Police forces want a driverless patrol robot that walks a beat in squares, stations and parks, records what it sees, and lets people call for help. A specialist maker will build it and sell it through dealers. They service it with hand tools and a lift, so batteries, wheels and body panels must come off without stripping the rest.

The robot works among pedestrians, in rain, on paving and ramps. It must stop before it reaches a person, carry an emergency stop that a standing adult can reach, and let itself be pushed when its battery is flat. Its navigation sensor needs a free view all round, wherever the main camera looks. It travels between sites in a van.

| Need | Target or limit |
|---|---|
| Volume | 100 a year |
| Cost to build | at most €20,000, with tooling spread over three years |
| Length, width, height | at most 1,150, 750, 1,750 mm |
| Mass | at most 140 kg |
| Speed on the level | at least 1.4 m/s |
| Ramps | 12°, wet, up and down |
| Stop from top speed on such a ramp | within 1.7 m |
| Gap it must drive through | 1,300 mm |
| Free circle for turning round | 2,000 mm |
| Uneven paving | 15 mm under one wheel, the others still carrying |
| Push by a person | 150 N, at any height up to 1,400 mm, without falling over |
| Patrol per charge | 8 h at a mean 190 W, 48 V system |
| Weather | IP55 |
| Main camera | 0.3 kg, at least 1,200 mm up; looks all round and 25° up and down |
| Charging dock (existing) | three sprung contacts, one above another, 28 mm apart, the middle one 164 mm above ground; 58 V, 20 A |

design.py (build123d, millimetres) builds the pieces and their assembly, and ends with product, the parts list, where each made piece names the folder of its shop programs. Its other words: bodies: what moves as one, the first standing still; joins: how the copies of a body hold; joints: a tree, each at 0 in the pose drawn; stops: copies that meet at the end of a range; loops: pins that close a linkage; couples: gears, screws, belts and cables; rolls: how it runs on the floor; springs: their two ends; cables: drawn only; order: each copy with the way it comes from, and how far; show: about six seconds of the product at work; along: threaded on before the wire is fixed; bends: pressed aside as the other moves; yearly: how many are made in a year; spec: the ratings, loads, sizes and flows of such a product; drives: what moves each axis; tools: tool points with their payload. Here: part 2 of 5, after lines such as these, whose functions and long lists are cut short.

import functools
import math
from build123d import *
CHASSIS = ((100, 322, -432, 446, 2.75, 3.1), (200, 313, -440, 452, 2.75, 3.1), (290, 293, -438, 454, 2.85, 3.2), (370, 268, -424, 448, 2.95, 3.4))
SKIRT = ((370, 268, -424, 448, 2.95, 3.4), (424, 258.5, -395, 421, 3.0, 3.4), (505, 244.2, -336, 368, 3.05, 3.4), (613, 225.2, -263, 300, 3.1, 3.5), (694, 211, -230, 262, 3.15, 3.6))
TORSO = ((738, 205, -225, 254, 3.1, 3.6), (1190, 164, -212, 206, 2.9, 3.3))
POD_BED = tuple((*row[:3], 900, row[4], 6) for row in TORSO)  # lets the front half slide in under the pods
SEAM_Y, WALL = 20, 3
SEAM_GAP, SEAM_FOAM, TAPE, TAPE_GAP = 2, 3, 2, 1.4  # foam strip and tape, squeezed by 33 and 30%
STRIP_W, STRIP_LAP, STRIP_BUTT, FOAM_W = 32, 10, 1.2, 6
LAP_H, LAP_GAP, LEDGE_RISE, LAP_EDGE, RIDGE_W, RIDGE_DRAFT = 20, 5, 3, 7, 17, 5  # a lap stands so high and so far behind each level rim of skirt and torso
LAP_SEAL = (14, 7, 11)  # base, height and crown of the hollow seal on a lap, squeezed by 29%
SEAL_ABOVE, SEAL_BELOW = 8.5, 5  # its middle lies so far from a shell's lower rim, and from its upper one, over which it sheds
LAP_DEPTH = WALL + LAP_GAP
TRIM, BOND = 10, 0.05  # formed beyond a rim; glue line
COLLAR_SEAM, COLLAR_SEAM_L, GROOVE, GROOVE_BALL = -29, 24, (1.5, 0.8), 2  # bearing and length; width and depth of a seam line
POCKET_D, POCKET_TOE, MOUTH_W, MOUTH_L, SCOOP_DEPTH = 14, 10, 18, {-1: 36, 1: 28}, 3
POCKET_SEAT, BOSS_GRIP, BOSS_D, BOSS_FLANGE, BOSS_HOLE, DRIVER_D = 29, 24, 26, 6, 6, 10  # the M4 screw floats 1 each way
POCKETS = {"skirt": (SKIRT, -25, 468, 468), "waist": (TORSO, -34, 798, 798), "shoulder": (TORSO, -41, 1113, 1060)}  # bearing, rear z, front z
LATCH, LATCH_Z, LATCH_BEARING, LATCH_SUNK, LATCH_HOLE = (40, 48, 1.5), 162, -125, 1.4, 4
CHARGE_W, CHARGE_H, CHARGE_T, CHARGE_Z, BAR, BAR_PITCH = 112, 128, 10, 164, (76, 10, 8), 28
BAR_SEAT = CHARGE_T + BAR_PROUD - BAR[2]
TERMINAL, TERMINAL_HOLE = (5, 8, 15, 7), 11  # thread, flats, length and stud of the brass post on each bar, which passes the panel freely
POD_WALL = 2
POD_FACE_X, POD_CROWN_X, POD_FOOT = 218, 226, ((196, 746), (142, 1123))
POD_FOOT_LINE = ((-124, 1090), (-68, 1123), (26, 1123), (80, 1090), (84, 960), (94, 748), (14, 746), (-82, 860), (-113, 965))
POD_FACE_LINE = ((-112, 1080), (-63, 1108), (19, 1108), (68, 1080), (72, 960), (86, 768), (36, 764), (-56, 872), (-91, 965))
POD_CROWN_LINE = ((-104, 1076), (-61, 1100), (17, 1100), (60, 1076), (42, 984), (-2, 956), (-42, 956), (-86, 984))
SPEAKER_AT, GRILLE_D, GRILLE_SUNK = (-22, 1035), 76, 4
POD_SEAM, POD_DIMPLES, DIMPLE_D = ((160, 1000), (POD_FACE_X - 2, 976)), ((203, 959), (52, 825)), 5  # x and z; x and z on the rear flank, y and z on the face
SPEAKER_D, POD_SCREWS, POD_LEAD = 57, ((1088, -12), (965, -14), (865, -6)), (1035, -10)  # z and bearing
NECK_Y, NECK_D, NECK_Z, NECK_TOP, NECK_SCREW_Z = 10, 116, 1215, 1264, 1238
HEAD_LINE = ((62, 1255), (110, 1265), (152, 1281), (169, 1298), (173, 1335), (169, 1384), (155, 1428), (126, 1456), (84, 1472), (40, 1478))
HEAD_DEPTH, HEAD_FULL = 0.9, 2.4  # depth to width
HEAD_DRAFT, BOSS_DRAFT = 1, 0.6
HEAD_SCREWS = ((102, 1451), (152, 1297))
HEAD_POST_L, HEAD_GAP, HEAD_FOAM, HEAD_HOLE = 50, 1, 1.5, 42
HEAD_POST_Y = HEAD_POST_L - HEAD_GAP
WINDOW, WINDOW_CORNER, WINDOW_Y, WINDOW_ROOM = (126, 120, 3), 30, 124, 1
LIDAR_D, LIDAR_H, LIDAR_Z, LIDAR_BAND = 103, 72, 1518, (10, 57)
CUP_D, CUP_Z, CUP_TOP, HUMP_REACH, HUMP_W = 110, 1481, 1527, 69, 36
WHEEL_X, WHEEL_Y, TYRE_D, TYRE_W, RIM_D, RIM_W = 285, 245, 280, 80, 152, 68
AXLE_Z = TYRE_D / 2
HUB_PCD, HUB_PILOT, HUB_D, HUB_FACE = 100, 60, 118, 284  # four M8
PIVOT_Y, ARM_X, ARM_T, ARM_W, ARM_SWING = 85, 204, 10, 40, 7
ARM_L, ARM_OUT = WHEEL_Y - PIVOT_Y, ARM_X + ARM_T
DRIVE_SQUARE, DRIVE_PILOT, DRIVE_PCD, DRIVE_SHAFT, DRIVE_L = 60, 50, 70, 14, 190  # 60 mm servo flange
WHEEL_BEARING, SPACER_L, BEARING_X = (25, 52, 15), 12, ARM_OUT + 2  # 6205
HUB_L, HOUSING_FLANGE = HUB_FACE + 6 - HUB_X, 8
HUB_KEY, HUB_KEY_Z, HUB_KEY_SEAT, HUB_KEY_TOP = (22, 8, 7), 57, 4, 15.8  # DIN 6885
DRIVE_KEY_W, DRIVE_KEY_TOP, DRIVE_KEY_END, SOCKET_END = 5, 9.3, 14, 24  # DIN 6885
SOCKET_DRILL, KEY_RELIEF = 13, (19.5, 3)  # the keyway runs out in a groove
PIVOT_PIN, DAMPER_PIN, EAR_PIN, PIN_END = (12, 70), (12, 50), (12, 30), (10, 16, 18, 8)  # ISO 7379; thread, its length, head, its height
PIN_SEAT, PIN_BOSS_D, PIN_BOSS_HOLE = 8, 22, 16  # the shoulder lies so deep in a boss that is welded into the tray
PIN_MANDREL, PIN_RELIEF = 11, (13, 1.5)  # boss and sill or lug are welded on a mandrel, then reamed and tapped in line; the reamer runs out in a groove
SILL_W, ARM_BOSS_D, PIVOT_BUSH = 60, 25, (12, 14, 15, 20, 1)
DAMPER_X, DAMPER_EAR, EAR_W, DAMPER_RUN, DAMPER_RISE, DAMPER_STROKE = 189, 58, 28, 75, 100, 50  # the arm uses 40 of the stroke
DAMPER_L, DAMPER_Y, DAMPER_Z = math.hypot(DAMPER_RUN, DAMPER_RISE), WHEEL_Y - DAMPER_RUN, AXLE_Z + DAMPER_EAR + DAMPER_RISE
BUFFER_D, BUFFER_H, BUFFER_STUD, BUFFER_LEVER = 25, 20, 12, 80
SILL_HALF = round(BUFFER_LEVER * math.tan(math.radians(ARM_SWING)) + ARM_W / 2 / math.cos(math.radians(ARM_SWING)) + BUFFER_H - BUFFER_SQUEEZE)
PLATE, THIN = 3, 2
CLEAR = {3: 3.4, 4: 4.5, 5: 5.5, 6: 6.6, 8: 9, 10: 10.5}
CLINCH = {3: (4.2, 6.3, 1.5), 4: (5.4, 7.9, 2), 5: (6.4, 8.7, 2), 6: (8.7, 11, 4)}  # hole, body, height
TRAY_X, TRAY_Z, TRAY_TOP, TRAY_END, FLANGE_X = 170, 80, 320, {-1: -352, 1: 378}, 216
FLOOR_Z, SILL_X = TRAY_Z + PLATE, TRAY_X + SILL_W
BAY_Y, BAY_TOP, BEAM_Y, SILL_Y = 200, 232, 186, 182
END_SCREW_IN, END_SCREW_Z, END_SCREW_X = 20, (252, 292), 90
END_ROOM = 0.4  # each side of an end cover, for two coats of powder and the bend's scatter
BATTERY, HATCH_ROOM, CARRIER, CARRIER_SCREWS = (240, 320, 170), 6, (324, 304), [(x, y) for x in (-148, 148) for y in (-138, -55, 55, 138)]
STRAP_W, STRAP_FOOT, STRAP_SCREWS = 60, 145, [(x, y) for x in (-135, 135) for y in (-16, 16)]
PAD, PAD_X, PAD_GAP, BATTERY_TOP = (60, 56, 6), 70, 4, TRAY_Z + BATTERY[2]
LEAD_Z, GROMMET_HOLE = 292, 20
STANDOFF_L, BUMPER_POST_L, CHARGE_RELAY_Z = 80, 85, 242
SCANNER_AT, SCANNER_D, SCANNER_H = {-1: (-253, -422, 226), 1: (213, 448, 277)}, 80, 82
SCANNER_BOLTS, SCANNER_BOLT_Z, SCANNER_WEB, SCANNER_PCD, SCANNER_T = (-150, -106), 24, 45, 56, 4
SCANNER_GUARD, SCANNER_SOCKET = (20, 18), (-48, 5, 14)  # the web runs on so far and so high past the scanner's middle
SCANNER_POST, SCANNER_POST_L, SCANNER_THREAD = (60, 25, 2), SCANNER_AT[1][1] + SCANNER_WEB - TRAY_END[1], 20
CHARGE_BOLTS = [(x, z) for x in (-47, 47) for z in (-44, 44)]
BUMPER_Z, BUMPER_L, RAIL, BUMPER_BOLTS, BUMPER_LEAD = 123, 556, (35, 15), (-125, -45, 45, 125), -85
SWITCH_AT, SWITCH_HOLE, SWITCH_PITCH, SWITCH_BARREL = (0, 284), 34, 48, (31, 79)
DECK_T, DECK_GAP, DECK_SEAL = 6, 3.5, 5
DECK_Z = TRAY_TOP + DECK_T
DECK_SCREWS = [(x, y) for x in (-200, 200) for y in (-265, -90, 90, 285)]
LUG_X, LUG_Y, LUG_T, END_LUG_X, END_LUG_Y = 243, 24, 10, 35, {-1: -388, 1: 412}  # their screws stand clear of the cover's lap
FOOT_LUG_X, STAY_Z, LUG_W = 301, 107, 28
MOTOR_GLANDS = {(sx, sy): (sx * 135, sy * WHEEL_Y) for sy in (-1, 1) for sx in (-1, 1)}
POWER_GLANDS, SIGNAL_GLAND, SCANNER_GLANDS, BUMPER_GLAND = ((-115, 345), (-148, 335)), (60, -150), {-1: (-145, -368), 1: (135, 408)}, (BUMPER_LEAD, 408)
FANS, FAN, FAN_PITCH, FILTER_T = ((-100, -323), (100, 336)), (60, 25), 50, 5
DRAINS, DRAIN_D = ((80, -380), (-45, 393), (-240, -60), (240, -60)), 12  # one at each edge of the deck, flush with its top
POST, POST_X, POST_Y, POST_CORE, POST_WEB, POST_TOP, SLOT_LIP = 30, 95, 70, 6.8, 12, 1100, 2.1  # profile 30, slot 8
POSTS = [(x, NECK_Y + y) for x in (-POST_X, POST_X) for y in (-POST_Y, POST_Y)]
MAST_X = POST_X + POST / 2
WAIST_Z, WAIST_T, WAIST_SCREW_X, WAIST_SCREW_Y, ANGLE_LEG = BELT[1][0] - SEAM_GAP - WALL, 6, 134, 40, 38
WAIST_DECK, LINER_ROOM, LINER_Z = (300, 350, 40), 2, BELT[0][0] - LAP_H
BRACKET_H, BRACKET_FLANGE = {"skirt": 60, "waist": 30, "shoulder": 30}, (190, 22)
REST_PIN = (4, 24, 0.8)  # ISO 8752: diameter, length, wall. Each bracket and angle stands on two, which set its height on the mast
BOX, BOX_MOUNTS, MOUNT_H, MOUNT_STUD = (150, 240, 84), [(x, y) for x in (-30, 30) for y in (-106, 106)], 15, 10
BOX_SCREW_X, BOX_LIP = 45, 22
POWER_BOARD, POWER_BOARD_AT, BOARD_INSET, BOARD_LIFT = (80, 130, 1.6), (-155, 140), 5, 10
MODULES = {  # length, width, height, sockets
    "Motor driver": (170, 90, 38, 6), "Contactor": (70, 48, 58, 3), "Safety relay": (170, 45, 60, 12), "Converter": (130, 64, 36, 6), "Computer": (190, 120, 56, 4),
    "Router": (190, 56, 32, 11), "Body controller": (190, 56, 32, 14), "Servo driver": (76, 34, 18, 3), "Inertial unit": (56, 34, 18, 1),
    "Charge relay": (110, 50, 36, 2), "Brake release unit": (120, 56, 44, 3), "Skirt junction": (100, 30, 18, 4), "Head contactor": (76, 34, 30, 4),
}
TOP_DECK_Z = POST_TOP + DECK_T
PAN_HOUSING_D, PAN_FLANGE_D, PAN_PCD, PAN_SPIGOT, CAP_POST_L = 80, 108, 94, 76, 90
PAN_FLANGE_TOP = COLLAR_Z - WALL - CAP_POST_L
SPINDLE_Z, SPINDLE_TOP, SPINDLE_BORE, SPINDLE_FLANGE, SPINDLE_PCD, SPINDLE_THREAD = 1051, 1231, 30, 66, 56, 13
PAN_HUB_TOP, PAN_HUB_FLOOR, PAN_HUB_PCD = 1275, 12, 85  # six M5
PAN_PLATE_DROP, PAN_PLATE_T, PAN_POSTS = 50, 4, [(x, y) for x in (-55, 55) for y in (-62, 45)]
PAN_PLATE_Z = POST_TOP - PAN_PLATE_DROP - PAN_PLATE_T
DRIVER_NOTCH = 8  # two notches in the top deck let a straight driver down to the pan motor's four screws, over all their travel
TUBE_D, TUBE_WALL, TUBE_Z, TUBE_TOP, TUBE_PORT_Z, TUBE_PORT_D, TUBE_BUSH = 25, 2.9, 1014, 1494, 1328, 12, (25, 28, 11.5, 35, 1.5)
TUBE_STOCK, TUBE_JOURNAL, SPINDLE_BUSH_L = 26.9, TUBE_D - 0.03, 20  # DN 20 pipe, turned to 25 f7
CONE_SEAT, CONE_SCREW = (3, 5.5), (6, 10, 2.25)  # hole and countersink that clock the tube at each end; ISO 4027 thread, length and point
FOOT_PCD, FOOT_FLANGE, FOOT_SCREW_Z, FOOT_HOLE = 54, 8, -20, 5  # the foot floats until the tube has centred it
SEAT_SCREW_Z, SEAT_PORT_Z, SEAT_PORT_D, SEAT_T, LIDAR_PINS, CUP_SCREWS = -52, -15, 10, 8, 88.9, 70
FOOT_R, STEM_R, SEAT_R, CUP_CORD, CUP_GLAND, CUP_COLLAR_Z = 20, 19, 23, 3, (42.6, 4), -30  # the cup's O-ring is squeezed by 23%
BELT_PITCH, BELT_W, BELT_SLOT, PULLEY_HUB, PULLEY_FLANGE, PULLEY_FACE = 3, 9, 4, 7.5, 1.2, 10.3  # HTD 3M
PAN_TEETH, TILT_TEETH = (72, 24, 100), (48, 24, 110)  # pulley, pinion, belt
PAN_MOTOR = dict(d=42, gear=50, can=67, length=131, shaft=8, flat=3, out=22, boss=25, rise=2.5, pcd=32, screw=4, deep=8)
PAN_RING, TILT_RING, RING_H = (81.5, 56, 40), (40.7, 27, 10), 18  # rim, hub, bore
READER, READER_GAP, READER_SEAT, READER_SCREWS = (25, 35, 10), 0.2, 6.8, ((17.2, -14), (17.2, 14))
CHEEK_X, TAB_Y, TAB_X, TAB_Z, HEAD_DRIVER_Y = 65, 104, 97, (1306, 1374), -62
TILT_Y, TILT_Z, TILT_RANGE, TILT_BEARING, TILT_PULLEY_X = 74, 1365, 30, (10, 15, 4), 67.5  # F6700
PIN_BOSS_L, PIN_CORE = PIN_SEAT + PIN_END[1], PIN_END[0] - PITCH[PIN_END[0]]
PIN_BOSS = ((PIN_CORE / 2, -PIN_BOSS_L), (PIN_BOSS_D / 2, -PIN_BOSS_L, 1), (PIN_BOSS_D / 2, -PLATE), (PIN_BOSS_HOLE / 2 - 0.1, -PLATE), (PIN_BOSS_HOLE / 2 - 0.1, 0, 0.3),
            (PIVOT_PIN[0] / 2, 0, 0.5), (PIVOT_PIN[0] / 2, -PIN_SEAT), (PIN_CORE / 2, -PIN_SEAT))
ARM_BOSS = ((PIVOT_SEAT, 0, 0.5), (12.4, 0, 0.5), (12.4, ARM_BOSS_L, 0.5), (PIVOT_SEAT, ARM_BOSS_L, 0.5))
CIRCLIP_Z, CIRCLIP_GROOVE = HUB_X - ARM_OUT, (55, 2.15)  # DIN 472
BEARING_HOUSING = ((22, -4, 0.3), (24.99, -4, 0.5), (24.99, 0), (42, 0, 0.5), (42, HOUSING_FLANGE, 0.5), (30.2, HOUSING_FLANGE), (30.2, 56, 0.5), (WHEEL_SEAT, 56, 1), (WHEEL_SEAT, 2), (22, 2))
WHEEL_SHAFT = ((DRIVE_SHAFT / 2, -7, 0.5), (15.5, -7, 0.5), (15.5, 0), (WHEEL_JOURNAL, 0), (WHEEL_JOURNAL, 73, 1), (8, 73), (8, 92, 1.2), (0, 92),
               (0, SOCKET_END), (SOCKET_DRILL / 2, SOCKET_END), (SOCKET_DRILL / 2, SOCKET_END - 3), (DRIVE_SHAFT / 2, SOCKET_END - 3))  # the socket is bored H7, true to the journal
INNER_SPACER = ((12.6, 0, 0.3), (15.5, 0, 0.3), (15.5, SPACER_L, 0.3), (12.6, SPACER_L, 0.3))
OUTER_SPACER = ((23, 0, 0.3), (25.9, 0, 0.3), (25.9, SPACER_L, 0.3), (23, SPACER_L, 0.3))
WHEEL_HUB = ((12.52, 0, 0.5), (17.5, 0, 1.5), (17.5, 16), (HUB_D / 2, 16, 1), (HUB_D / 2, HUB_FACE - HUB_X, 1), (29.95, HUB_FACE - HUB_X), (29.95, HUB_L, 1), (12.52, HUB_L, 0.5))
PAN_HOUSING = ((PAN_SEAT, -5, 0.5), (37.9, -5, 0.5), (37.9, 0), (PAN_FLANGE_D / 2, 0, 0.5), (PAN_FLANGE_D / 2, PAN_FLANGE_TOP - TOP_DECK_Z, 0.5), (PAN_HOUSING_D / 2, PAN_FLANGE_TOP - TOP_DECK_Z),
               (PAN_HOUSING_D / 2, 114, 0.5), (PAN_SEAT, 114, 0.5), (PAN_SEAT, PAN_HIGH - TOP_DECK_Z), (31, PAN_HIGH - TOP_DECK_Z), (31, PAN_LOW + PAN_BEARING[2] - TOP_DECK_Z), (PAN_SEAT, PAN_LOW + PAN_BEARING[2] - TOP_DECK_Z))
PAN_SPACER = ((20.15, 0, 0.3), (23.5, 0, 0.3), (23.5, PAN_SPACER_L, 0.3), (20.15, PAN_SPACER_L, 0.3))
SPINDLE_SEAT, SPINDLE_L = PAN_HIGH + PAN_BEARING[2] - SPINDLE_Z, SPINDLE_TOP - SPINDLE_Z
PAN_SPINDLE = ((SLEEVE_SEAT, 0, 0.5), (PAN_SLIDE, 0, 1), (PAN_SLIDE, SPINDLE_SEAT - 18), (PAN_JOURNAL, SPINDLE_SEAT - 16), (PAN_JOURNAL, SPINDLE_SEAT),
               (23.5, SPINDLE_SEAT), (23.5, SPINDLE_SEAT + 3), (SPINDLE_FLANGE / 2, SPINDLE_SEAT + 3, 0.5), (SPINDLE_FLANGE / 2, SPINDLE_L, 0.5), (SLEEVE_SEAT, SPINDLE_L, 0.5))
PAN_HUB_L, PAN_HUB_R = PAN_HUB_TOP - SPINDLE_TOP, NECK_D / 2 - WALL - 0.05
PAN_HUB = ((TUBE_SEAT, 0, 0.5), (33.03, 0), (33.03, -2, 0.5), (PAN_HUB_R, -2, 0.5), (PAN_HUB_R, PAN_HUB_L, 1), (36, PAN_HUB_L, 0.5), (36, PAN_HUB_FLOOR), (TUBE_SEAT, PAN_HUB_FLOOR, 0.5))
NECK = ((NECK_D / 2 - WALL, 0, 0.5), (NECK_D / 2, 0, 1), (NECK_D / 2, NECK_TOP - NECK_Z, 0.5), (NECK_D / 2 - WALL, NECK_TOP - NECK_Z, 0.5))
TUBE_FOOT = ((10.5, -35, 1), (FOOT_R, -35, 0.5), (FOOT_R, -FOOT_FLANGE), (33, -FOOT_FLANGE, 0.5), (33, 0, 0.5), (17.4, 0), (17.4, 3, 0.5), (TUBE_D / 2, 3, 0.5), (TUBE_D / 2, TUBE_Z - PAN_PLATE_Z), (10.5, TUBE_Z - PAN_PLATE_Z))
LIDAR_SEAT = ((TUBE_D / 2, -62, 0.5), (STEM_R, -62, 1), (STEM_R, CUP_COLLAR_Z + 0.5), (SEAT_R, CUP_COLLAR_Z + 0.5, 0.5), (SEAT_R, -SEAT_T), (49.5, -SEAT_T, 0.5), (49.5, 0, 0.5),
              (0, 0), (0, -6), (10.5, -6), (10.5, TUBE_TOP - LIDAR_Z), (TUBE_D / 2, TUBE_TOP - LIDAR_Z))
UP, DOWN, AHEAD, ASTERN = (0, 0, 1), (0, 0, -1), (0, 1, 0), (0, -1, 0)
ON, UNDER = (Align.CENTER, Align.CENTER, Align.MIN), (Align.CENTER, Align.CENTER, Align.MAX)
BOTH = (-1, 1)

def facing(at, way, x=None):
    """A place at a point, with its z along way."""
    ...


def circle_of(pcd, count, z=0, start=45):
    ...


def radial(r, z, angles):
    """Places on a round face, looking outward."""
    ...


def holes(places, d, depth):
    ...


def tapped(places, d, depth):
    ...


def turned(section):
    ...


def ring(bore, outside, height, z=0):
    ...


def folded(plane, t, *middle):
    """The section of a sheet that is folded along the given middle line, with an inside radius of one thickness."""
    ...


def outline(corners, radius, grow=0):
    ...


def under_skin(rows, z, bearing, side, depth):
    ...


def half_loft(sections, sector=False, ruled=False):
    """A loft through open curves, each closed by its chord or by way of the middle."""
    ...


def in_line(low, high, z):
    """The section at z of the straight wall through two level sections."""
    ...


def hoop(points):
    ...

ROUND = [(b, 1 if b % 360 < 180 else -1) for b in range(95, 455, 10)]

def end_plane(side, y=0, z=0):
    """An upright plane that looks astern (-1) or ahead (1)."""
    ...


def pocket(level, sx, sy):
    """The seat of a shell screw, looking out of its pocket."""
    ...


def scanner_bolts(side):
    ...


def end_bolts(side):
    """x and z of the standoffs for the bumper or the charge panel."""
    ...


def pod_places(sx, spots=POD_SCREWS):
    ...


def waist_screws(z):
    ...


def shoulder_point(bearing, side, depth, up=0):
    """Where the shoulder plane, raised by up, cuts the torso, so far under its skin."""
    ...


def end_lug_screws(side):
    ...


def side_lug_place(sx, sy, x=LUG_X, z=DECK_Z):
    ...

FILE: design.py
def hollow_seal(level, side=0):
    """A hollow seal on a lap's outer face, all round or on one half. The shell's wall closes on it, at whatever height its screws leave it. Drawn solid."""
    base, height, crown = LAP_SEAL
    section = ((-base / 2, 0), (-crown / 2, height), (crown / 2, height), (base / 2, 0))
    frames = list(zip(level(0, 0), level(1, 0), level(0, 1)))
    lines = [[foot + (above - foot) * up + (beyond - foot) * out for foot, above, beyond in frames] for up, out in section]
    rails = [Edge.make_spline(line, parameters=list(range(25))) if side else hoop(line).edge() for line in lines]
    ends = [Face(Wire.make_polygon([line[k] for line in lines])) for k in (0, -1) if side]
    with BuildPart() as seal:
        add(Solid(Shell([Face.make_surface_from_curves(rails[k - 1], rail) for k, rail in enumerate(rails)] + ends)).fix())
    return seal.part


def make_lap_seal(rows, lap_z, rise, side=0):
    ways = [(side * 7.5 * k, side) for k in range(25)] if side else ROUND
    level = lambda up, out: in_line(*([under_skin(rows, z, *way, LAP_DEPTH - out) for way in ways] for z in (lap_z, lap_z + LAP_H)), lap_z + rise + up)
    return hollow_seal(level, side)


def make_skirt_seal():
    return make_lap_seal(SKIRT, LINER_Z, LAP_H - SEAL_BELOW)


def make_waist_seal():
    return make_lap_seal(TORSO, TORSO[0][0], SEAL_ABOVE)


def make_shoulder_seal():
    return hollow_seal(lambda up, out: [shoulder_point(*way, LAP_DEPTH - out, up - SEAL_BELOW) for way in ROUND])


def make_cover_rim_seal(side):
    return make_lap_seal(SKIRT, SKIRT[0][0], SEAL_ABOVE, side)


def make_cover_seam_seal():
    ledge, top = SKIRT[0][0] - SEAM_GAP, SKIRT[0][0] + LAP_H
    flank = lambda rows, z, depth: (under_skin(rows, z, 0, 1, depth).X, z)
    outer, inner = ([flank(CHASSIS, z, depth) for z in (DECK_Z, DECK_Z + 20, ledge - depth)] for depth in (0, FOAM_W))
    outer_lap, inner_lap = ([flank(SKIRT, z, LAP_DEPTH + depth) for z in (ledge + LEDGE_RISE - depth, top)] for depth in (0, FOAM_W))
    with BuildPart() as seal:
        with BuildSketch(Plane.XZ):
            with BuildLine():
                for line in (outer, inner):
                    ThreePointArc(*line)
                Line(outer[0], inner[0])
                Polyline(outer[-1], *outer_lap, *inner_lap[::-1], inner[-1])
            make_face()
        extrude(amount=SEAM_FOAM / 2, both=True)
    return seal.part


def pod_body(sx, wall):
    (x0, z0), (x1, z1) = POD_FOOT
    slant = math.hypot(x1 - x0, z1 - z0) / (z1 - z0)
    bed = Plane((sx * (x0 - wall), 0, z0), x_dir=AHEAD, z_dir=(z1 - z0, 0, sx * (x0 - x1)))
    level = lambda line, x, grow: (Plane.YZ.offset(sx * (x - wall)) * outline(line[::-1], 14, grow - wall)).face().outer_wire()
    foot = (bed * outline([(y, (z - z0) * slant) for y, z in POD_FOOT_LINE[::-1]], 14, -wall)).face().outer_wire()
    with BuildPart() as body:
        add(Solid.make_loft([foot, level(POD_FACE_LINE, POD_FACE_X - 4, 0), level(POD_FACE_LINE, POD_FACE_X, -5)], True))
        add(Solid.make_loft([level(POD_CROWN_LINE, POD_FACE_X - 1, 0), level(POD_CROWN_LINE, POD_CROWN_X, -9)], True))
    return body.part


def speaker_place(sx):
    return facing((sx * (POD_CROWN_X - GRILLE_SUNK - 2), *SPEAKER_AT), (sx, 0, 0), UP)


def pod_marks(sx):
    """The seam under the shoulder block and two dimples."""
    ((x0, z0), (x1, z1)), (flank, face) = POD_SEAM, POD_DIMPLES
    with BuildPart() as marks:
        with BuildSketch(Plane.XZ):
            Polygon(*[(sx * x0, z0), (sx * x1, z1), (sx * x1, z1 + GROOVE[0]), (sx * x0, z0 + GROOVE[0])][::sx], align=None)
        extrude(amount=150, both=True)
        with Locations(facing((sx * flank[0], 0, flank[1]), ASTERN), facing((sx * (POD_FACE_X - POD_WALL), *face), (sx, 0, 0))):
            Cylinder(DIMPLE_D / 2, 150, align=ON)
        add(pod_body(sx, GROOVE[1]), mode=Mode.SUBTRACT)
    return marks.part


def make_pod(sx):
    torso = half_loft([[under_skin(POD_BED, z, 90 - sx * (90 - b), 1 if b > 0 else -1, -BOND) for b in (*range(-56, 1, 4), *(1.1 * k for k in range(1, 9)))] for z in range(735, 1140, 100)], True)
    with BuildPart() as room:
        add(pod_body(sx, POD_WALL))
        with Locations(*pod_places(sx)):
            Cylinder(5.5, 160, mode=Mode.SUBTRACT)  # bosses
    with BuildPart() as pod:
        add(pod_body(sx, 0))
        add(pod_marks(sx), mode=Mode.SUBTRACT)
        add(room.part, mode=Mode.SUBTRACT)
        holes([p * Pos(0, 0, 11) for p in pod_places(sx)], 5, 14)
        with Locations(speaker_place(sx) * Pos(0, 0, -4)):
            Cylinder(GRILLE_D / 2 + 3, 8.5, align=ON)
        with Locations(speaker_place(sx) * Pos(0, 0, 2)):
            Cone(GRILLE_D / 2 - 5, GRILLE_D / 2 + 1, GRILLE_SUNK + 1, align=ON, mode=Mode.SUBTRACT)
        holes([speaker_place(sx)], SPEAKER_D + 0.8, 5)
        holes([speaker_place(sx) * p for count in (1, 6, 12) for p in circle_of(count // 6 * 20, count, 3)], 3, 4)
        add(torso, mode=Mode.SUBTRACT)
    return pod.part


def head_line(wall):
    """Radius and height along the head's seam, so far under its skin."""
    line = Edge.make_spline([Vector(r, z) for r, z in HEAD_LINE])
    return [line.position_at(i / 28) + Vector(UP).cross(line.tangent_at(i / 28)) * wall for i in range(29)]


@functools.cache
def head_body(side, wall=0):
    """Half the head about the neck's axis; with wall, the room inside it."""
    sections, past = [], 2 if wall else 0
    wide, middle, top = max(HEAD_LINE)[0], (HEAD_LINE[0][1] + HEAD_LINE[-1][1]) / 2, HEAD_LINE[-1][1]

    def drafted(x, y, z):
        lean = side * y * math.tan(math.radians(HEAD_DRAFT))
        return Vector(x - lean * x / wide, y, z - lean * (z - middle) / (top - middle))

    for p in head_line(wall):
        turns = [math.radians(side * (-past + (180 + 2 * past) * k / 16)) for k in range(17)]
        reach = [p.X * (abs(math.cos(t)) ** HEAD_FULL + abs(math.sin(t)) ** HEAD_FULL) ** (-1 / HEAD_FULL) for t in turns]
        sections.append([drafted(r * math.cos(t), HEAD_DEPTH * r * math.sin(t), p.Y) for r, t in zip(reach, turns)])
    return half_loft(sections)


def head_screws(y, side=-1):
    return [facing((sx * x, y, z), (0, side, 0)) for x, z in HEAD_SCREWS for sx in BOTH]


def tab_screws(y, side=-1):
    return [facing((sx * TAB_X, y, z), (0, side, 0)) for z in TAB_Z for sx in BOTH]


def tapered(places, d):
    """Moulded bosses or their cores, which widen along z."""
    with Locations(*places):
        Cone(d / 2, d / 2 + 150 * math.tan(math.radians(BOSS_DRAFT)), 150, align=ON, mode=Mode.SUBTRACT)


def head_window(y, grow):
    with BuildSketch(end_plane(1, y, TILT_Z)) as window:
        RectangleRounded(WINDOW[0] + 2 * grow, WINDOW[1] + 2 * grow, WINDOW_CORNER + grow)
    return window.sketch


def head_outside(side):
    with BuildPart() as outside:
        add(head_body(side))
        if side > 0:
            extrude(head_window(WINDOW_Y, WINDOW_ROOM), 40, taper=-HEAD_DRAFT, mode=Mode.SUBTRACT)
        else:
            tapered(head_screws(-WALL, side), 7.5)
    return outside.part


def insert_boss(d):
    """A cored boss with a plain seat for a heat-set insert."""
    lean = 60 * math.tan(math.radians(BOSS_DRAFT))
    return turned(((d / 2, 0), (d / 2 + 2, 0), (d / 2 + 2 + lean, 60), (d / 2 - lean, 60), (d / 2, 2 * d - 1)))


def head_room(side):
    with BuildPart() as room:
        add(head_body(side, WALL))
        if side > 0:
            for places, boss in ((head_screws(HEAD_POST_Y, side), insert_boss(4)), (tab_screws(TAB_Y, side), insert_boss(5))):
                with Locations(*places):
                    add(boss, mode=Mode.SUBTRACT)
            extrude(head_window(WINDOW_Y - WALL, WINDOW_ROOM + WALL), 40, taper=-HEAD_DRAFT, mode=Mode.SUBTRACT)
            extrude(head_window(WINDOW_Y - 2 * WALL, -5), 3 * WALL)
        else:
            tapered(head_screws(10, side), 11.4)  # bosses
            with Locations(*head_screws(0, side)):
                Cylinder(CLEAR[3] / 2, 2 * WALL, align=ON)
        for z, d in ((NECK_TOP, NECK_D + 2 * TAPE_GAP), (CUP_Z, HEAD_HOLE)):
            with Locations(Pos(0, HEAD_GAP * (side < 0), z) * Rot(0, 0, -90 * side)):
                Cylinder(d / 2, 20, align=UNDER)
    return room.part


def make_head_shell(side):
    with BuildPart() as shell:
        add(head_outside(side))
        add(head_room(side), mode=Mode.SUBTRACT)
    return shell.part


def make_head_seal():
    outer, inner = head_line(0), head_line(WALL)
    with BuildPart() as seal:
        with BuildSketch(Plane.XZ):
            with BuildLine():
                for line in (outer, inner):
                    Spline(*line)
                for k, r in ((0, NECK_D / 2 + TAPE), (-1, HEAD_HOLE / 2)):
                    Polyline(outer[k], (r, outer[k].Y), (r, inner[k].Y), inner[k])
            make_face()
        extrude(amount=HEAD_FOAM / 2, both=True)
    return seal.part


def make_lidar_cup():
    low, high = CUP_Z - LIDAR_Z, CUP_TOP - LIDAR_Z
    with BuildPart() as cup:
        for wall, mode in ((0, Mode.ADD), (2.5, Mode.SUBTRACT)):
            with Locations((0, 0, low + wall)):
                Cylinder(CUP_D / 2 - wall, high - low, align=ON, mode=mode)
            with BuildSketch(Plane((-HUMP_REACH / 2, 0, low + wall))):
                RectangleRounded(HUMP_REACH - 2 * wall, HUMP_W - 2 * wall, 9 - wall)
            extrude(amount=high - low, mode=mode)
            if not wall:
                chamfer(cup.faces().sort_by(Axis.Z)[0].edges(), 1.5)
        with Locations(*circle_of(CUP_SCREWS, 2, low + 1, 45)):
            Cylinder(6, -SEAT_T - low - 1, align=ON)
        holes(circle_of(CUP_SCREWS, 2, -SEAT_T, 45), CLEAR[3], 4)
        holes(circle_of(CUP_SCREWS, 2, -SEAT_T - 4, 45), 7, 40)
        add(ring(2 * STEM_R, 2 * SEAT_R + 2, CUP_COLLAR_Z - low - 1, low + 1))  # a collar round the O-ring
        holes([Pos(0, 0, CUP_COLLAR_Z)], *CUP_GLAND)
        holes(circle_of(CUP_D - 16, 4, low + 4, 0) + [Pos(9 - HUMP_REACH, 0, low + 4)], 8, 4)  # drains
        holes([Pos(0, 0, 0)], 2 * STEM_R + 0.5, 60)
    return cup.part


def bar_screws(z):
    return [Pos(x, k * BAR_PITCH, z) for k in (-1, 0, 1) for x in (-25, 25)]


def bar_middles(z):
    return [Pos(0, k * BAR_PITCH, z) for k in (-1, 0, 1)]


def make_charge_panel():
    with BuildPart() as panel:
        with BuildSketch():
            RectangleRounded(CHARGE_W, CHARGE_H, 6)
        extrude(amount=CHARGE_T)
        with BuildSketch(Plane.XY.offset(CHARGE_T)):
            with GridLocations(0, CHARGE_H - 10, 1, 2):
                SlotOverall(CHARGE_W - 8, 6)
        extrude(amount=6)  # rain lip and sill
        with BuildSketch(Plane.XY.offset(CHARGE_T)):
            with GridLocations(0, BAR_PITCH, 1, 3):
                Rectangle(BAR[0] + 1, BAR[1] + 1)
        extrude(amount=BAR_SEAT - CHARGE_T, mode=Mode.SUBTRACT)
        holes(bar_screws(CHARGE_T), CLEAR[4], CHARGE_T)
        holes(bar_middles(CHARGE_T), TERMINAL_HOLE, CHARGE_T)
        for d, depth in ((CLEAR[5], CHARGE_T), (10.5, 4)):
            holes([Pos(x, z, CHARGE_T) for x, z in CHARGE_BOLTS], d, depth)
    return panel.part


def make_charge_bar():
    with BuildPart() as bar:
        Box(*BAR, align=ON)
        holes(bar_screws(BAR[2])[2:4], 4, BAR[2])
        holes([Pos(0, 0, BAR[2])], TERMINAL[0], BAR[2])
    return bar.part


def make_tile(length, width, thick, corner):
    with BuildPart() as tile:
        with BuildSketch():
            RectangleRounded(length, width, corner)
        extrude(amount=thick)
    return tile.part


def make_latch_plate():
    with BuildPart() as plate:
        add(make_tile(*LATCH, 3))
        holes([Pos(0, 0, LATCH[2])], LATCH_HOLE, LATCH[2])
    return plate.part


# ================================================================ Frame
def sideways(sx, x, y, z):
    """A place that looks to the left (-1) or right (1), with its x up."""
    return facing((sx * x, y, z), (sx, 0, 0), UP)


def end_screws(side, room=0):
    y = TRAY_END[side] - side * END_SCREW_IN
    return [sideways(sx, TRAY_X - room, y, z) for sx in BOTH for z in END_SCREW_Z] + [facing((sx * END_SCREW_X, y, TRAY_Z), DOWN) for sx in BOTH]


PIN_BOSSES = [sideways(sx, TRAY_X, sy * y, z) for sx in BOTH for sy in BOTH for y, z in ((PIVOT_Y, AXLE_Z), (DAMPER_Y, DAMPER_Z))]


def make_tray():
    x, low, high = TRAY_X - PLATE / 2, TRAY_Z + PLATE / 2, TRAY_TOP - PLATE / 2
    with BuildPart() as tray:
        extrude(folded(end_plane(-1, TRAY_END[1]), PLATE, (-FLANGE_X, high), (-x, high), (-x, low), (x, low), (x, high), (FLANGE_X, high)), TRAY_END[1] - TRAY_END[-1], ASTERN)
        for sx in BOTH:
            for sy in BOTH:
                with BuildSketch(Plane.YZ.offset(sx * TRAY_X)):  # motor bay
                    with Locations((sy * (BAY_Y + 150), BAY_TOP - 100)):
                        RectangleRounded(300, 200, 12)
                extrude(amount=3 * PLATE, both=True, mode=Mode.SUBTRACT)
                with BuildSketch(Plane.XY.offset(TRAY_TOP)):  # room for the cover's corner
                    Polygon((sx * FLANGE_X, TRAY_END[sy] - sy * 70), (sx * FLANGE_X, TRAY_END[sy]), (sx * (TRAY_X + 20), TRAY_END[sy]), align=None)
                extrude(amount=PLATE, both=True, mode=Mode.SUBTRACT)
        holes(PIN_BOSSES, PIN_BOSS_HOLE, PLATE)
        holes(end_screws(-1) + end_screws(1), CLEAR[5], PLATE)
        holes([Pos(*p, TRAY_TOP) for p in DECK_SCREWS], CLINCH[5][0], PLATE)
        holes([Pos(*p, FLOOR_Z) for p in CARRIER_SCREWS], CLINCH[6][0], PLATE)
        with BuildSketch(Plane.XY.offset(TRAY_Z)) as hatch:  # the battery comes out downward on its carrier
            Rectangle(BATTERY[0] + 2 * HATCH_ROOM, BATTERY[1] + 2 * HATCH_ROOM)
            Rectangle(2 * STRAP_FOOT + HATCH_ROOM, STRAP_W + HATCH_ROOM)
            fillet(hatch.vertices(), 4)
        extrude(amount=PLATE, mode=Mode.SUBTRACT)
    return tray.part


def make_cross_beam():
    with BuildPart() as beam:
        with BuildSketch() as plate:
            Rectangle(2 * (TRAY_X - PLATE), TRAY_TOP - FLOOR_Z, align=(Align.CENTER, Align.MIN))
            chamfer(plate.vertices().group_by(Axis.Y)[0], 5)
        extrude(amount=THIN / 2, both=True)
        holes([Pos(0, LEAD_Z - FLOOR_Z, THIN)], GROMMET_HOLE, 2 * THIN)
    return beam.part


def make_sill():
    x, z = SILL_X - PLATE / 2, SILL_HALF + PLATE / 2
    with BuildPart() as sill:
        extrude(folded(Plane.XZ, PLATE, (TRAY_X, -z), (x, -z), (x, z), (TRAY_X, z)), SILL_Y, both=True)
        holes([sideways(1, SILL_X, sy * PIVOT_Y, 0) for sy in BOTH], PIVOT_PIN[0], PLATE)
        holes([Pos(ARM_X + ARM_T / 2, sy * (PIVOT_Y + BUFFER_LEVER), 2 * z) for sy in BOTH], CLEAR[6], 4 * z)
    return sill.part


def make_damper_lug():
    top = TRAY_TOP - PLATE - DAMPER_Z
    with BuildPart() as lug:
        with BuildSketch() as plate:
            Polygon((-13, -15), (13, -15), (24, top), (-24, top), align=None)
            fillet(plate.vertices().group_by(Axis.Y)[0], 12)
            Circle(DAMPER_PIN[0] / 2, mode=Mode.SUBTRACT)
        extrude(amount=PLATE / 2, both=True)
    return lug.part


def make_cover_stay():
    with BuildPart() as stay:
        with BuildSketch() as plate:
            with Locations((SILL_X, 0)):
                Rectangle(FOOT_LUG_X + 9 - SILL_X, 2 * LUG_Y + LUG_W, align=(Align.MIN, Align.CENTER))
            fillet(plate.vertices().group_by(Axis.X)[-1], 5)
        extrude(amount=-PLATE)
        holes([Pos(FOOT_LUG_X, sy * LUG_Y, 0) for sy in BOTH], CLEAR[4], PLATE)
        holes([Pos((SILL_X + FOOT_LUG_X) / 2, 0, 0)], 40, PLATE)
    return stay.part


def make_pin_boss():
    with BuildPart() as boss:
        add(turned(PIN_BOSS))
        holes([Pos(0, 0, 0)], PIN_END[0], PIN_BOSS_L)
        holes([Pos(0, 0, PIN_RELIEF[1] - PIN_SEAT)], *PIN_RELIEF)
    return boss.part


def switch_screws():
    return [facing((SWITCH_AT[0] + s * SWITCH_PITCH / 2, TRAY_END[1], SWITCH_AT[1]), AHEAD) for s in BOTH]


def make_end_cover(side):
    x, y, tip, low = TRAY_X - 1.5 * PLATE - END_ROOM, TRAY_END[side] - side * PLATE / 2, TRAY_END[side] - side * (END_SCREW_IN + 12), FLOOR_Z + PLATE / 2
    with BuildPart() as cover:
        with Locations((0, y, FLOOR_Z + 3 * PLATE)):
            Box(2 * (TRAY_X - 4 * PLATE), PLATE, TRAY_TOP - FLOOR_Z - 3 * PLATE - 1, align=ON)
        extrude(folded(Plane.XY.offset(BAY_TOP + 4), PLATE, (-x, tip), (-x, y), (x, y), (x, tip)), 72, UP)
        extrude(folded(Plane.YZ, PLATE, (tip, low), (y, low), (y, low + 30)), TRAY_X - 4 * PLATE, both=True)
        holes([p * Pos(0, 0, -PLATE) for p in end_screws(side, END_ROOM)], CLINCH[5][0], PLATE)
        holes([facing((bx, TRAY_END[side], z), (0, side, 0)) for bx, z in end_bolts(side)], CLEAR[8] if side > 0 else CLINCH[5][0], PLATE)
        holes([facing((bx, TRAY_END[side], z), (0, side, 0)) for bx, z in scanner_bolts(side)], CLEAR[8], PLATE)
        if side > 0:
            holes([facing((SWITCH_AT[0], TRAY_END[1], SWITCH_AT[1]), AHEAD)], SWITCH_HOLE, PLATE)
            holes(switch_screws(), CLEAR[4], PLATE)
        else:
            holes([facing((0, TRAY_END[-1], CHARGE_Z), ASTERN)], GROMMET_HOLE, PLATE)
            holes([CHARGE_RELAY * s for s in module_screws("Charge relay")], CLINCH[4][0], PLATE)
    return cover.part


def make_battery_carrier():
    y = BATTERY[1] / 2 + 1 + PLATE / 2
    with BuildPart() as carrier:
        with BuildSketch():
            RectangleRounded(*CARRIER, 8)
        extrude(amount=-PLATE)
        extrude(folded(Plane.YZ, PLATE, (-y, 30), (-y, -PLATE / 2), (y, -PLATE / 2), (y, 30)), BATTERY[0] / 2, both=True)
        holes([Pos(*p, 0) for p in STRAP_SCREWS], CLINCH[5][0], PLATE)
        holes([Pos(*p, 0) for p in CARRIER_SCREWS], CLEAR[6], PLATE)
    return carrier.part


def make_battery_pad():
    return make_tile(*PAD, 3)


def make_battery_strap():
    x, foot, top = BATTERY[0] / 2 + THIN, STRAP_FOOT, BATTERY[2] + PAD_GAP + THIN / 2
    with BuildPart() as strap:
        extrude(folded(Plane.XZ, THIN, (-foot, THIN / 2), (-x, THIN / 2), (-x, top), (x, top), (x, THIN / 2), (foot, THIN / 2)), STRAP_W / 2, both=True)
        holes([Pos(*p, THIN) for p in STRAP_SCREWS], CLEAR[5], THIN)
    return strap.part


BOX_AT = Pos(0, NECK_Y, DECK_Z + MOUNT_H)
QUARTER = Rot(0, 0, 90)
ON_DECK = {"Motor driver": [Pos(0, sy * WHEEL_Y, DECK_Z) for sy in BOTH], "Contactor": [Pos(-155, y, DECK_Z) for y in (10, -80)],
           "Safety relay": [Pos(155, -70, DECK_Z) * QUARTER], "Converter": [Pos(155, 135, DECK_Z) * QUARTER],
           "Brake release unit": [Pos(-15, 335, DECK_Z)], "Skirt junction": [Pos(215, 10, DECK_Z) * QUARTER]}
ON_WAIST = {name: [Pos(x, NECK_Y + y, WAIST_Z)] for name, x, y in
            (("Router", 0, -118), ("Body controller", 0, 118), ("Servo driver", -39, -60), ("Head contactor", 39, -60), ("Inertial unit", 0, 55))}
CHARGE_RELAY = Location(end_plane(1, TRAY_END[-1] + PLATE, CHARGE_RELAY_Z))
MODULE_AT = {**ON_DECK, **ON_WAIST, "Computer": [BOX_AT * Pos(0, 0, THIN) * QUARTER], "Charge relay": [CHARGE_RELAY]}
BOARD_SCREWS = [Pos(sx * (POWER_BOARD[0] / 2 - BOARD_INSET), sy * (POWER_BOARD[1] / 2 - BOARD_INSET), 0) for sx in BOTH for sy in BOTH]
BOARD_PLUGS = {"J1": (6, 24), "J2": (-14, 42), "J3": (-26, -44), "J4": (0, -44), "J5": (24, -44)}  # battery plus and minus, rear driver, front driver, converter

BOARD_FUSES = ((-26, -12), (0, -12), (24, -12))
BOARD_TERMINAL_H = 10  # the battery's leads are screwed on top of J1 and J2


def module_screws(name, z=0):
    length, width = MODULES[name][:2]
    return [Pos(sx * (length / 2 - 6), y, z) for sx in BOTH for y in ((12 - width / 2, width / 2 - 12) if width > 70 else (0,))]


def fan_screws(z):
    return [Pos(x + s * FAN_PITCH / 2, y + s * FAN_PITCH / 2, z) for x, y in FANS for s in BOTH]


DECK_GLANDS = {16: [*MOTOR_GLANDS.values(), *POWER_GLANDS], 12: [SIGNAL_GLAND], 20: [BUMPER_GLAND, *SCANNER_GLANDS.values()]}


def deck_line(z, depth, level):
    """The chassis cover's section at z, so far under its skin, as arcs at the height level."""
    points = [under_skin(CHASSIS, z, 7.5 * k, 1 if k < 24 else -1, depth) for k in range(48)]
    with BuildSketch(Plane.XY.offset(level)) as section:
        with BuildLine():
            for k in range(0, len(points), 2):
                ThreePointArc(*[(points[k - i].X, points[k - i].Y) for i in (2, 1, 0)])
        make_face()
    return section.sketch


def make_deck_seal():
    with BuildPart() as seal:
        loft([deck_line(z, WALL + DECK_GAP - DECK_SEAL, z) for z in (DECK_Z - 8.5, DECK_Z - 0.5)], ruled=True)
        extrude(deck_line(DECK_Z, WALL + DECK_GAP, DECK_Z), 2 * DECK_T, DOWN, mode=Mode.SUBTRACT)
    return seal.part


def make_main_deck():
    top = lambda spots: [Pos(*p, DECK_Z) for p in spots]
    with BuildPart() as deck:
        extrude(deck_line(DECK_Z, WALL + DECK_GAP, TRAY_TOP), DECK_T, UP)
        holes(top(DECK_SCREWS), CLEAR[5], DECK_T)
        holes(top(POSTS), CLEAR[8], DECK_T)
        for d, spots in DECK_GLANDS.items():
            holes(top(spots), d, DECK_T)
        holes(top(FANS), FAN[0] - 4, DECK_T)
        holes(top(DRAINS), DRAIN_D, DECK_T)
        holes([p * s for name, places in ON_DECK.items() for p in places for s in module_screws(name)] + fan_screws(DECK_Z) + top((x, NECK_Y + y) for x, y in BOX_MOUNTS), 4, DECK_T)
        holes([Pos(*POWER_BOARD_AT, DECK_Z) * s for s in BOARD_SCREWS], 3, DECK_T)
        holes(end_lug_screws(-1) + end_lug_screws(1) + [side_lug_place(sx, sy) for sx in BOTH for sy in BOTH], 5, LUG_T + DECK_T)
    return deck.part


def make_waist_deck():
    with BuildPart() as deck:
        with BuildSketch(Plane((0, NECK_Y, WAIST_Z))):
            RectangleRounded(*WAIST_DECK)
            SlotOverall(200, 52, mode=Mode.SUBTRACT)  # cable way
            with GridLocations(2 * POST_X, 2 * POST_Y, 2, 2):
                RectangleRounded(POST + 0.8, POST + 0.8, 1, mode=Mode.SUBTRACT)
        extrude(amount=-WAIST_T)
        holes(waist_screws(WAIST_Z), CLEAR[5], WAIST_T)
        holes([places[0] * s for name, places in ON_WAIST.items() for s in module_screws(name)], 4, WAIST_T)
    return deck.part


def reader_screws(encoder, z):
    return [Pos(encoder[0] / 2 + x, y, z) for x, y in READER_SCREWS]


def make_top_deck():
    pitch = PAN_MOTOR["pcd"] / math.sqrt(2)
    with BuildPart() as deck:
        with BuildSketch():
            RectangleRounded(2 * MAST_X - 2, 2 * POST_Y + POST, 4)
            Circle(PAN_SPIGOT / 2, mode=Mode.SUBTRACT)
            with Locations(*[(sx * pitch / 2, -PAN_CENTRES) for sx in BOTH]):
                SlotCenterToCenter(pitch + BELT_SLOT, DRIVER_NOTCH, rotation=90, mode=Mode.SUBTRACT)
        extrude(amount=DECK_T)
        holes([Pos(x, y - NECK_Y, DECK_T) for x, y in POSTS], CLEAR[8], DECK_T)
        holes(circle_of(PAN_PCD, 4, DECK_T) + [Pos(*p, DECK_T) for p in PAN_POSTS], 5, DECK_T)
        holes(reader_screws(PAN_RING, DECK_T), 3, DECK_T)
    return deck.part


def post_section():
    h = POST / 2
    half = [(POST_WEB / 2, 4), (h - 4.5, 8.25), (h - SLOT_LIP, 8.25), (h - SLOT_LIP, 4.1), (h, 4.1), (h, h - 1)]
    side = [(x, -y) for x, y in half[::-1]] + half
    return [(x * c - y * s, x * s + y * c) for c, s in ((1, 0), (0, 1), (-1, 0), (0, -1)) for x, y in side]


POST_ENDS, POST_THREAD = [Pos(0, 0, POST_TOP - DECK_Z), facing((0, 0, 0), DOWN)], 18
ANGLE_TOP = WAIST_Z - WAIST_T
ANGLE_SCREW_Z = ANGLE_TOP - 24
REST_Z = {"angle": ANGLE_TOP - ANGLE_LEG - REST_PIN[0] / 2, **{level: POCKETS[level][3] - (height + REST_PIN[0]) / 2 for level, height in BRACKET_H.items()}}
REST_HOLES = [sideways(1, POST_WEB / 2, 0, z - DECK_Z) for z in REST_Z.values()]


def make_mast_post():
    with BuildPart() as post:
        with BuildSketch():
            Polygon(*post_section(), align=None)
            Circle(POST_CORE / 2, mode=Mode.SUBTRACT)
        extrude(amount=POST_TOP - DECK_Z)
        holes(POST_ENDS, 8, POST_THREAD)
        holes(REST_HOLES, REST_PIN[0], POST_WEB)
    return post.part


def slot_places(sx, z):
    return [sideways(sx, MAST_X, NECK_Y + sy * POST_Y, z) for sy in BOTH]


def make_waist_angle():
    x, z = MAST_X + PLATE / 2, ANGLE_TOP - PLATE / 2
    with BuildPart() as angle:
        extrude(folded(end_plane(-1, NECK_Y), PLATE, (x, ANGLE_TOP - ANGLE_LEG), (x, z), (MAST_X + ANGLE_LEG, z)), POST_Y + POST / 2, both=True)
        holes([p * Pos(0, 0, PLATE) for p in slot_places(1, ANGLE_SCREW_Z)], CLEAR[6], PLATE)
        holes(waist_screws(ANGLE_TOP)[2:], CLINCH[5][0], PLATE)
    return angle.part


def make_shell_bracket(level, sx=1):
    rear_z, front_z = POCKETS[level][2:]
    nut, toe, x = (pocket(level, 1, -1) * Pos(0, 0, -BOSS_GRIP - PLATE / 2)).position, math.radians(POCKET_TOE), MAST_X + PLATE / 2
    half = BRACKET_H[level] / 2
    rear = [(nut.X + 9 * math.cos(toe), nut.Y + 9 * math.sin(toe)), (x, nut.Y - (nut.X - x) * math.tan(toe))]
    with BuildPart() as bracket:
        extrude(folded(Plane.XY.offset(front_z - half), PLATE, *rear, *[(px, 2 * NECK_Y - py) for px, py in rear[::-1]]), rear_z - front_z + 2 * half, UP)
        if rear_z > front_z:
            with BuildSketch(Plane.YZ):
                Polygon((NECK_Y - POST_Y, rear_z + half), (NECK_Y + POST, front_z + half), (300, front_z + half), (300, rear_z + half), align=None)
            extrude(amount=300, mode=Mode.SUBTRACT)
        if level == "skirt":  # a flange stiffens the web: the seals' 24 N a wing bend it by 0.5
            top = front_z + half + 2.5 * PLATE
            extrude(folded(end_plane(-1, NECK_Y), PLATE, (x, front_z), (x, top), (MAST_X + BRACKET_FLANGE[1], top)), BRACKET_FLANGE[0] / 2, both=True)
        for sy in BOTH if level == "skirt" else ():
            with BuildSketch(pocket(level, 1, sy) * Pos(0, 0, 1 - BOSS_GRIP)):  # the long wings taper
                for s in BOTH:
                    Polygon((s * half, 70 * sy), (s * 11, -10 * sy), (s * half, -10 * sy), align=None)
            extrude(amount=-PLATE - 2, mode=Mode.SUBTRACT)
        holes([pocket(level, 1, sy) * Pos(0, 0, 1 - BOSS_GRIP) for sy in BOTH], CLINCH[4][0], PLATE + 2)
        holes([p * Pos(0, 0, PLATE) for p in slot_places(1, front_z)], CLEAR[6], PLATE)
        if sx < 0:
            mirror(about=Plane.YZ, mode=Mode.REPLACE)
    return bracket.part


LID_SCREWS = [Pos(sx * BOX_SCREW_X, sy * (BOX[1] / 2 + 13), BOX[2]) for sx in BOTH for sy in BOTH]


def make_electronics_box():
    y, lip, top = BOX[1] / 2 - THIN / 2, BOX[1] / 2 + BOX_LIP, BOX[2] - THIN / 2
    with BuildPart() as box:
        extrude(folded(Plane.YZ, THIN, (-lip, top), (-y, top), (-y, THIN / 2), (y, THIN / 2), (y, top), (lip, top)), BOX[0] / 2 - 2 * THIN, both=True)
        holes([Pos(*p, THIN) for p in BOX_MOUNTS], CLEAR[4], THIN)
        holes(LID_SCREWS + [QUARTER * s for s in module_screws("Computer", THIN)], CLINCH[4][0], THIN)
    return box.part


def make_box_lid():
    x, top = BOX[0] / 2 - THIN / 2, BOX[2] + THIN / 2
    with BuildPart() as lid:
        extrude(folded(Plane.XZ, THIN, (-x, THIN), (-x, top), (x, top), (x, THIN)), BOX[1] / 2 + BOX_LIP, both=True)
        holes([p * Pos(0, 0, THIN) for p in LID_SCREWS], CLEAR[4], THIN)
        with BuildSketch(Plane.XY.offset(BOX[2])):
            SlotOverall(160, 26, rotation=90)  # plugs
        extrude(amount=THIN, mode=Mode.SUBTRACT)
        with BuildSketch(Plane.YZ.shift_origin((0, 0, BOX[2] / 2))):
            with GridLocations(24, 0, 8, 1):
                SlotOverall(48, 8, rotation=90)  # vents
        extrude(amount=BOX[0], both=True, mode=Mode.SUBTRACT)
    return lid.part


def make_board(size, screws, pegs=(), hole=3.2):
    with BuildPart() as board:
        Box(*size, align=ON)
        holes([p * Pos(0, 0, size[2]) for p in screws], hole, size[2])
        for peg in pegs:
            holes([Pos(*peg, size[2])], 2.4, size[2])
    return board.part


def make_scanner_bracket():
    """An angle, whose web stiffens the shelf over its whole length and guards the scanner's base."""
    y, fold, first, (last, low) = SCANNER_WEB + SCANNER_T / 2, SCANNER_WEB - SCANNER_T, SCANNER_BOLTS[0] - 13, SCANNER_GUARD
    top, knee, r = SCANNER_BOLT_Z + 14, SCANNER_BOLTS[1] + 11, SCANNER_D / 2 + 3
    with BuildPart() as bracket:
        extrude(folded(Plane.YZ.offset(first), SCANNER_T, (y, top), (y, -SCANNER_T / 2), (fold - 15, -SCANNER_T / 2)), last - first, (1, 0, 0))
        with BuildSketch(Plane.XZ):
            Polygon((-r - 20, top), (-r, low), (last, low), (last, top), align=None)
        extrude(amount=2 * y, both=True, mode=Mode.SUBTRACT)
        with BuildSketch():
            Circle(r)
            Polygon((knee, fold), (knee, fold - 15), (-r / 2, -r / 2), (last, 0), (last, fold), align=None)
            with Locations((0, fold)):
                Rectangle(2 * r, r, align=(Align.CENTER, Align.MIN), mode=Mode.SUBTRACT)
        extrude(amount=-SCANNER_T)
        holes(circle_of(SCANNER_PCD, 2, 0, 0), CLEAR[4], SCANNER_T)
        holes([facing((x, SCANNER_WEB + SCANNER_T, SCANNER_BOLT_Z), AHEAD) for x in SCANNER_BOLTS], CLEAR[8], SCANNER_T)
    return bracket.part


SCANNER_POST_ENDS = [end * p for end in (Pos(0, 0, SCANNER_POST_L), Rot(180, 0, 0)) for p in circle_of(SCANNER_BOLTS[1] - SCANNER_BOLTS[0], 2, 0, 0)]


def make_scanner_post():
    with BuildPart() as post:
        with BuildSketch():
            RectangleRounded(*SCANNER_POST)
        extrude(amount=SCANNER_POST_L)
        tapped(SCANNER_POST_ENDS, 8, SCANNER_THREAD)
    return post.part


def rail_holes(z):
    """Four screws, and the switch edge's lead with its M8 plug."""
    return [([Pos(x, 0, z) for x in BUMPER_BOLTS], CLEAR[8]), ([Pos(-BUMPER_LEAD, 0, z)], 12)]


def make_bumper_rail():
    with BuildPart() as rail:
        Box(BUMPER_L, *RAIL)
        for places, d in rail_holes(RAIL[1] / 2):
            holes(places, d, RAIL[1])
    return rail.part


# ================================================================ Running gear
def make_swing_arm():
    with BuildPart() as arm:
        with BuildSketch() as plate:
            Circle(ARM_W / 2 + 3)
            Rectangle(ARM_L, ARM_W, align=(Align.MIN, Align.CENTER))
            with Locations((ARM_L, 0)):
                Circle(DRIVE_PCD / 2 + 8)
            with Locations((ARM_L, DAMPER_EAR / 2)):
                SlotCenterToCenter(DAMPER_EAR, EAR_W, rotation=90)
            fillet(plate.vertices().filter_by(lambda v: 1 < abs(v.Y) < DAMPER_EAR - 1), 10)
        extrude(amount=ARM_T / 2, both=True)
        for x, y, d in ((0, 0, ARM_BOSS_D), (ARM_L, 0, DRIVE_PILOT), (ARM_L, DAMPER_EAR, PIN_END[0])):
            holes([Pos(x, y, ARM_T / 2)], d, ARM_T)
        holes([Pos(ARM_L, 0, 0) * p for p in circle_of(DRIVE_PCD, 4, ARM_T / 2)], CLEAR[5], ARM_T)
    return arm.part


def make_arm_boss():
    return turned(ARM_BOSS)


def make_inner_spacer():
    return turned(INNER_SPACER)


def make_outer_spacer():
    return turned(OUTER_SPACER)


def make_bearing_housing():
    with BuildPart() as housing:
        add(turned(BEARING_HOUSING))
        holes([Pos(0, 0, CIRCLIP_Z + CIRCLIP_GROOVE[1])], *CIRCLIP_GROOVE)
        holes(circle_of(DRIVE_PCD, 4, HOUSING_FLANGE), CLEAR[5], HOUSING_FLANGE)
    return housing.part


def keyway(width, top, low, high):
    with Locations((0, 0, low)):
        Box(top, width, high - low, align=(Align.MIN, Align.CENTER, Align.MIN), mode=Mode.SUBTRACT)


KEY_SEAT = Plane((WHEEL_BEARING[0] / 2 - HUB_KEY_SEAT, 0, HUB_KEY_Z), x_dir=UP, z_dir=(1, 0, 0))


def make_wheel_shaft():
    start = WHEEL_SHAFT[0][1]
    with BuildPart() as shaft:
        add(turned(WHEEL_SHAFT))
        holes([Pos(0, 0, DRIVE_KEY_END + KEY_RELIEF[1])], *KEY_RELIEF)
        keyway(DRIVE_KEY_W, DRIVE_KEY_TOP, start, DRIVE_KEY_END)
        with BuildSketch(KEY_SEAT):
            SlotOverall(*HUB_KEY[:2])
        extrude(amount=HUB_KEY[2], mode=Mode.SUBTRACT)
    return shaft.part


def make_wheel_hub():
    with BuildPart() as hub:
        add(turned(WHEEL_HUB))
        keyway(HUB_KEY[1], HUB_KEY_TOP, 0, HUB_L)
        holes(circle_of(HUB_PCD, 4, HUB_L), 8, HUB_L)
        holes(circle_of(DRIVE_PCD, 4, HUB_L), CLEAR[6], HUB_L)  # a key reaches the drive's screws
    return hub.part


# ================================================================ Pan and tilt
def pitch_radius(teeth):
    return teeth * BELT_PITCH / (2 * math.pi)


def belt_centres(teeth):
    large, small = map(pitch_radius, teeth[:2])
    free = teeth[2] * BELT_PITCH - math.pi * (large + small)
    return round((free + math.sqrt(free ** 2 - 8 * (large - small) ** 2)) / 4, 1)


PAN_CENTRES, TILT_CENTRES = belt_centres(PAN_TEETH), belt_centres(TILT_TEETH)
PAN_FLANGE_T = PAN_FLANGE_TOP - TOP_DECK_Z
NECK_ANGLES = (45, 135, 225, 315)


def make_pan_housing():
    with BuildPart() as housing:
        add(turned(PAN_HOUSING))
        holes(circle_of(PAN_PCD, 4, PAN_FLANGE_T), CLEAR[5], PAN_FLANGE_T)
        holes(circle_of(PAN_PCD, 4, PAN_FLANGE_T, 0), 5, PAN_FLANGE_T)
    return housing.part


def make_pan_spacer():
    return turned(PAN_SPACER)


def make_pan_spindle():
    with BuildPart() as spindle:
        add(turned(PAN_SPINDLE))
        holes(circle_of(SPINDLE_PCD, 4, SPINDLE_L, 0), 4, SPINDLE_L - SPINDLE_SEAT)
    return spindle.part


def make_pan_hub():
    with BuildPart() as hub:
        add(turned(PAN_HUB))
        holes(circle_of(SPINDLE_PCD, 4, PAN_HUB_FLOOR, 0), CLEAR[4], PAN_HUB_FLOOR)
        tapped(circle_of(PAN_HUB_PCD, 6, PAN_HUB_L, 0), 5, 12)
        tapped(radial(PAN_HUB_R, NECK_SCREW_Z - SPINDLE_TOP, NECK_ANGLES), 4, 10)
    return hub.part


def make_neck():
    with BuildPart() as neck:
        add(turned(NECK))
        holes(radial(NECK_D / 2, NECK_SCREW_Z - NECK_Z, NECK_ANGLES), CLEAR[4], 2 * WALL)
    return neck.part


def motor_slots(m):
    """The cut-out in which a gear motor shifts along y to tension its belt."""
    with BuildSketch() as slots:
        SlotCenterToCenter(BELT_SLOT, m["boss"] + 0.6, rotation=90)
        with PolarLocations(m["pcd"] / 2, 4, 45, rotate=False):
            SlotCenterToCenter(BELT_SLOT, CLEAR[m["screw"]], rotation=90)
        with PolarLocations(m["pcd"] / 2 - 2, 4, 45, rotate=False):
            SlotCenterToCenter(BELT_SLOT, m["screw"], rotation=90)
    return slots.sketch


def make_pan_plate():
    with BuildPart() as plate:
        with BuildSketch():
            add(outline([(-65, 55), (-65, -72), (-28, -104), (28, -104), (65, -72), (65, 55)], 8))
            Circle(18, mode=Mode.SUBTRACT)
            with Locations((0, -PAN_CENTRES)):
                add(motor_slots(PAN_MOTOR), mode=Mode.SUBTRACT)
        extrude(amount=PAN_PLATE_T)
        holes([Pos(*p, PAN_PLATE_T) for p in PAN_POSTS], CLEAR[5], PAN_PLATE_T)
        holes(circle_of(FOOT_PCD, 4, PAN_PLATE_T), 4, PAN_PLATE_T)
    return plate.part


TUBE_SCREWS = ((6, -60), (5, -120))  # thread and bearing: a cone point in its seat sets the lidar's heading and holds it down, a flat point locks it
TUBE_JOINTS = (PAN_PLATE_Z + FOOT_SCREW_Z, LIDAR_Z + SEAT_SCREW_Z)
CONE_SEATS = [p for z in TUBE_JOINTS for p in radial(TUBE_JOURNAL / 2, z - TUBE_Z, [TUBE_SCREWS[0][1]])]


def make_tube_foot():
    with BuildPart() as foot:
        add(turned(TUBE_FOOT))
        holes(circle_of(FOOT_PCD, 4), FOOT_HOLE, FOOT_FLANGE)
        for d, angle in TUBE_SCREWS:
            holes(radial(FOOT_R, FOOT_SCREW_Z, [angle]), d, 10)
    return foot.part


def make_lidar_tube():
    with BuildPart() as tube:
        add(ring(TUBE_STOCK - 2 * TUBE_WALL, TUBE_JOURNAL, TUBE_TOP - TUBE_Z))
        holes(CONE_SEATS, CONE_SEAT[0], 6)
        with Locations(*CONE_SEATS):
            Cone(0, CONE_SEAT[1] / 2, CONE_SEAT[1] / 2, align=UNDER, mode=Mode.SUBTRACT)
        holes(radial(TUBE_D / 2, TUBE_PORT_Z - TUBE_Z, [0]), TUBE_PORT_D, 6)
    return tube.part


def make_lidar_seat():
    with BuildPart() as seat:
        add(turned(LIDAR_SEAT))
        holes([Pos(0, 0, 0)], CLEAR[6], SEAT_T)  # 1/4-20
        holes(circle_of(LIDAR_PINS, 2, 0, 90), 4, SEAT_T)
        holes(circle_of(CUP_SCREWS, 2), 3, SEAT_T)
        for d, angle in TUBE_SCREWS:
            holes(radial(STEM_R, SEAT_SCREW_Z, [angle]), d, 10)
        holes(radial(SEAT_R, SEAT_PORT_Z, [180]), SEAT_PORT_D, 16)
    return seat.part


HEAD_FLOOR = PAN_HUB_TOP + PLATE
HEAD_DRIVER = Pos(0, HEAD_DRIVER_Y, HEAD_FLOOR)
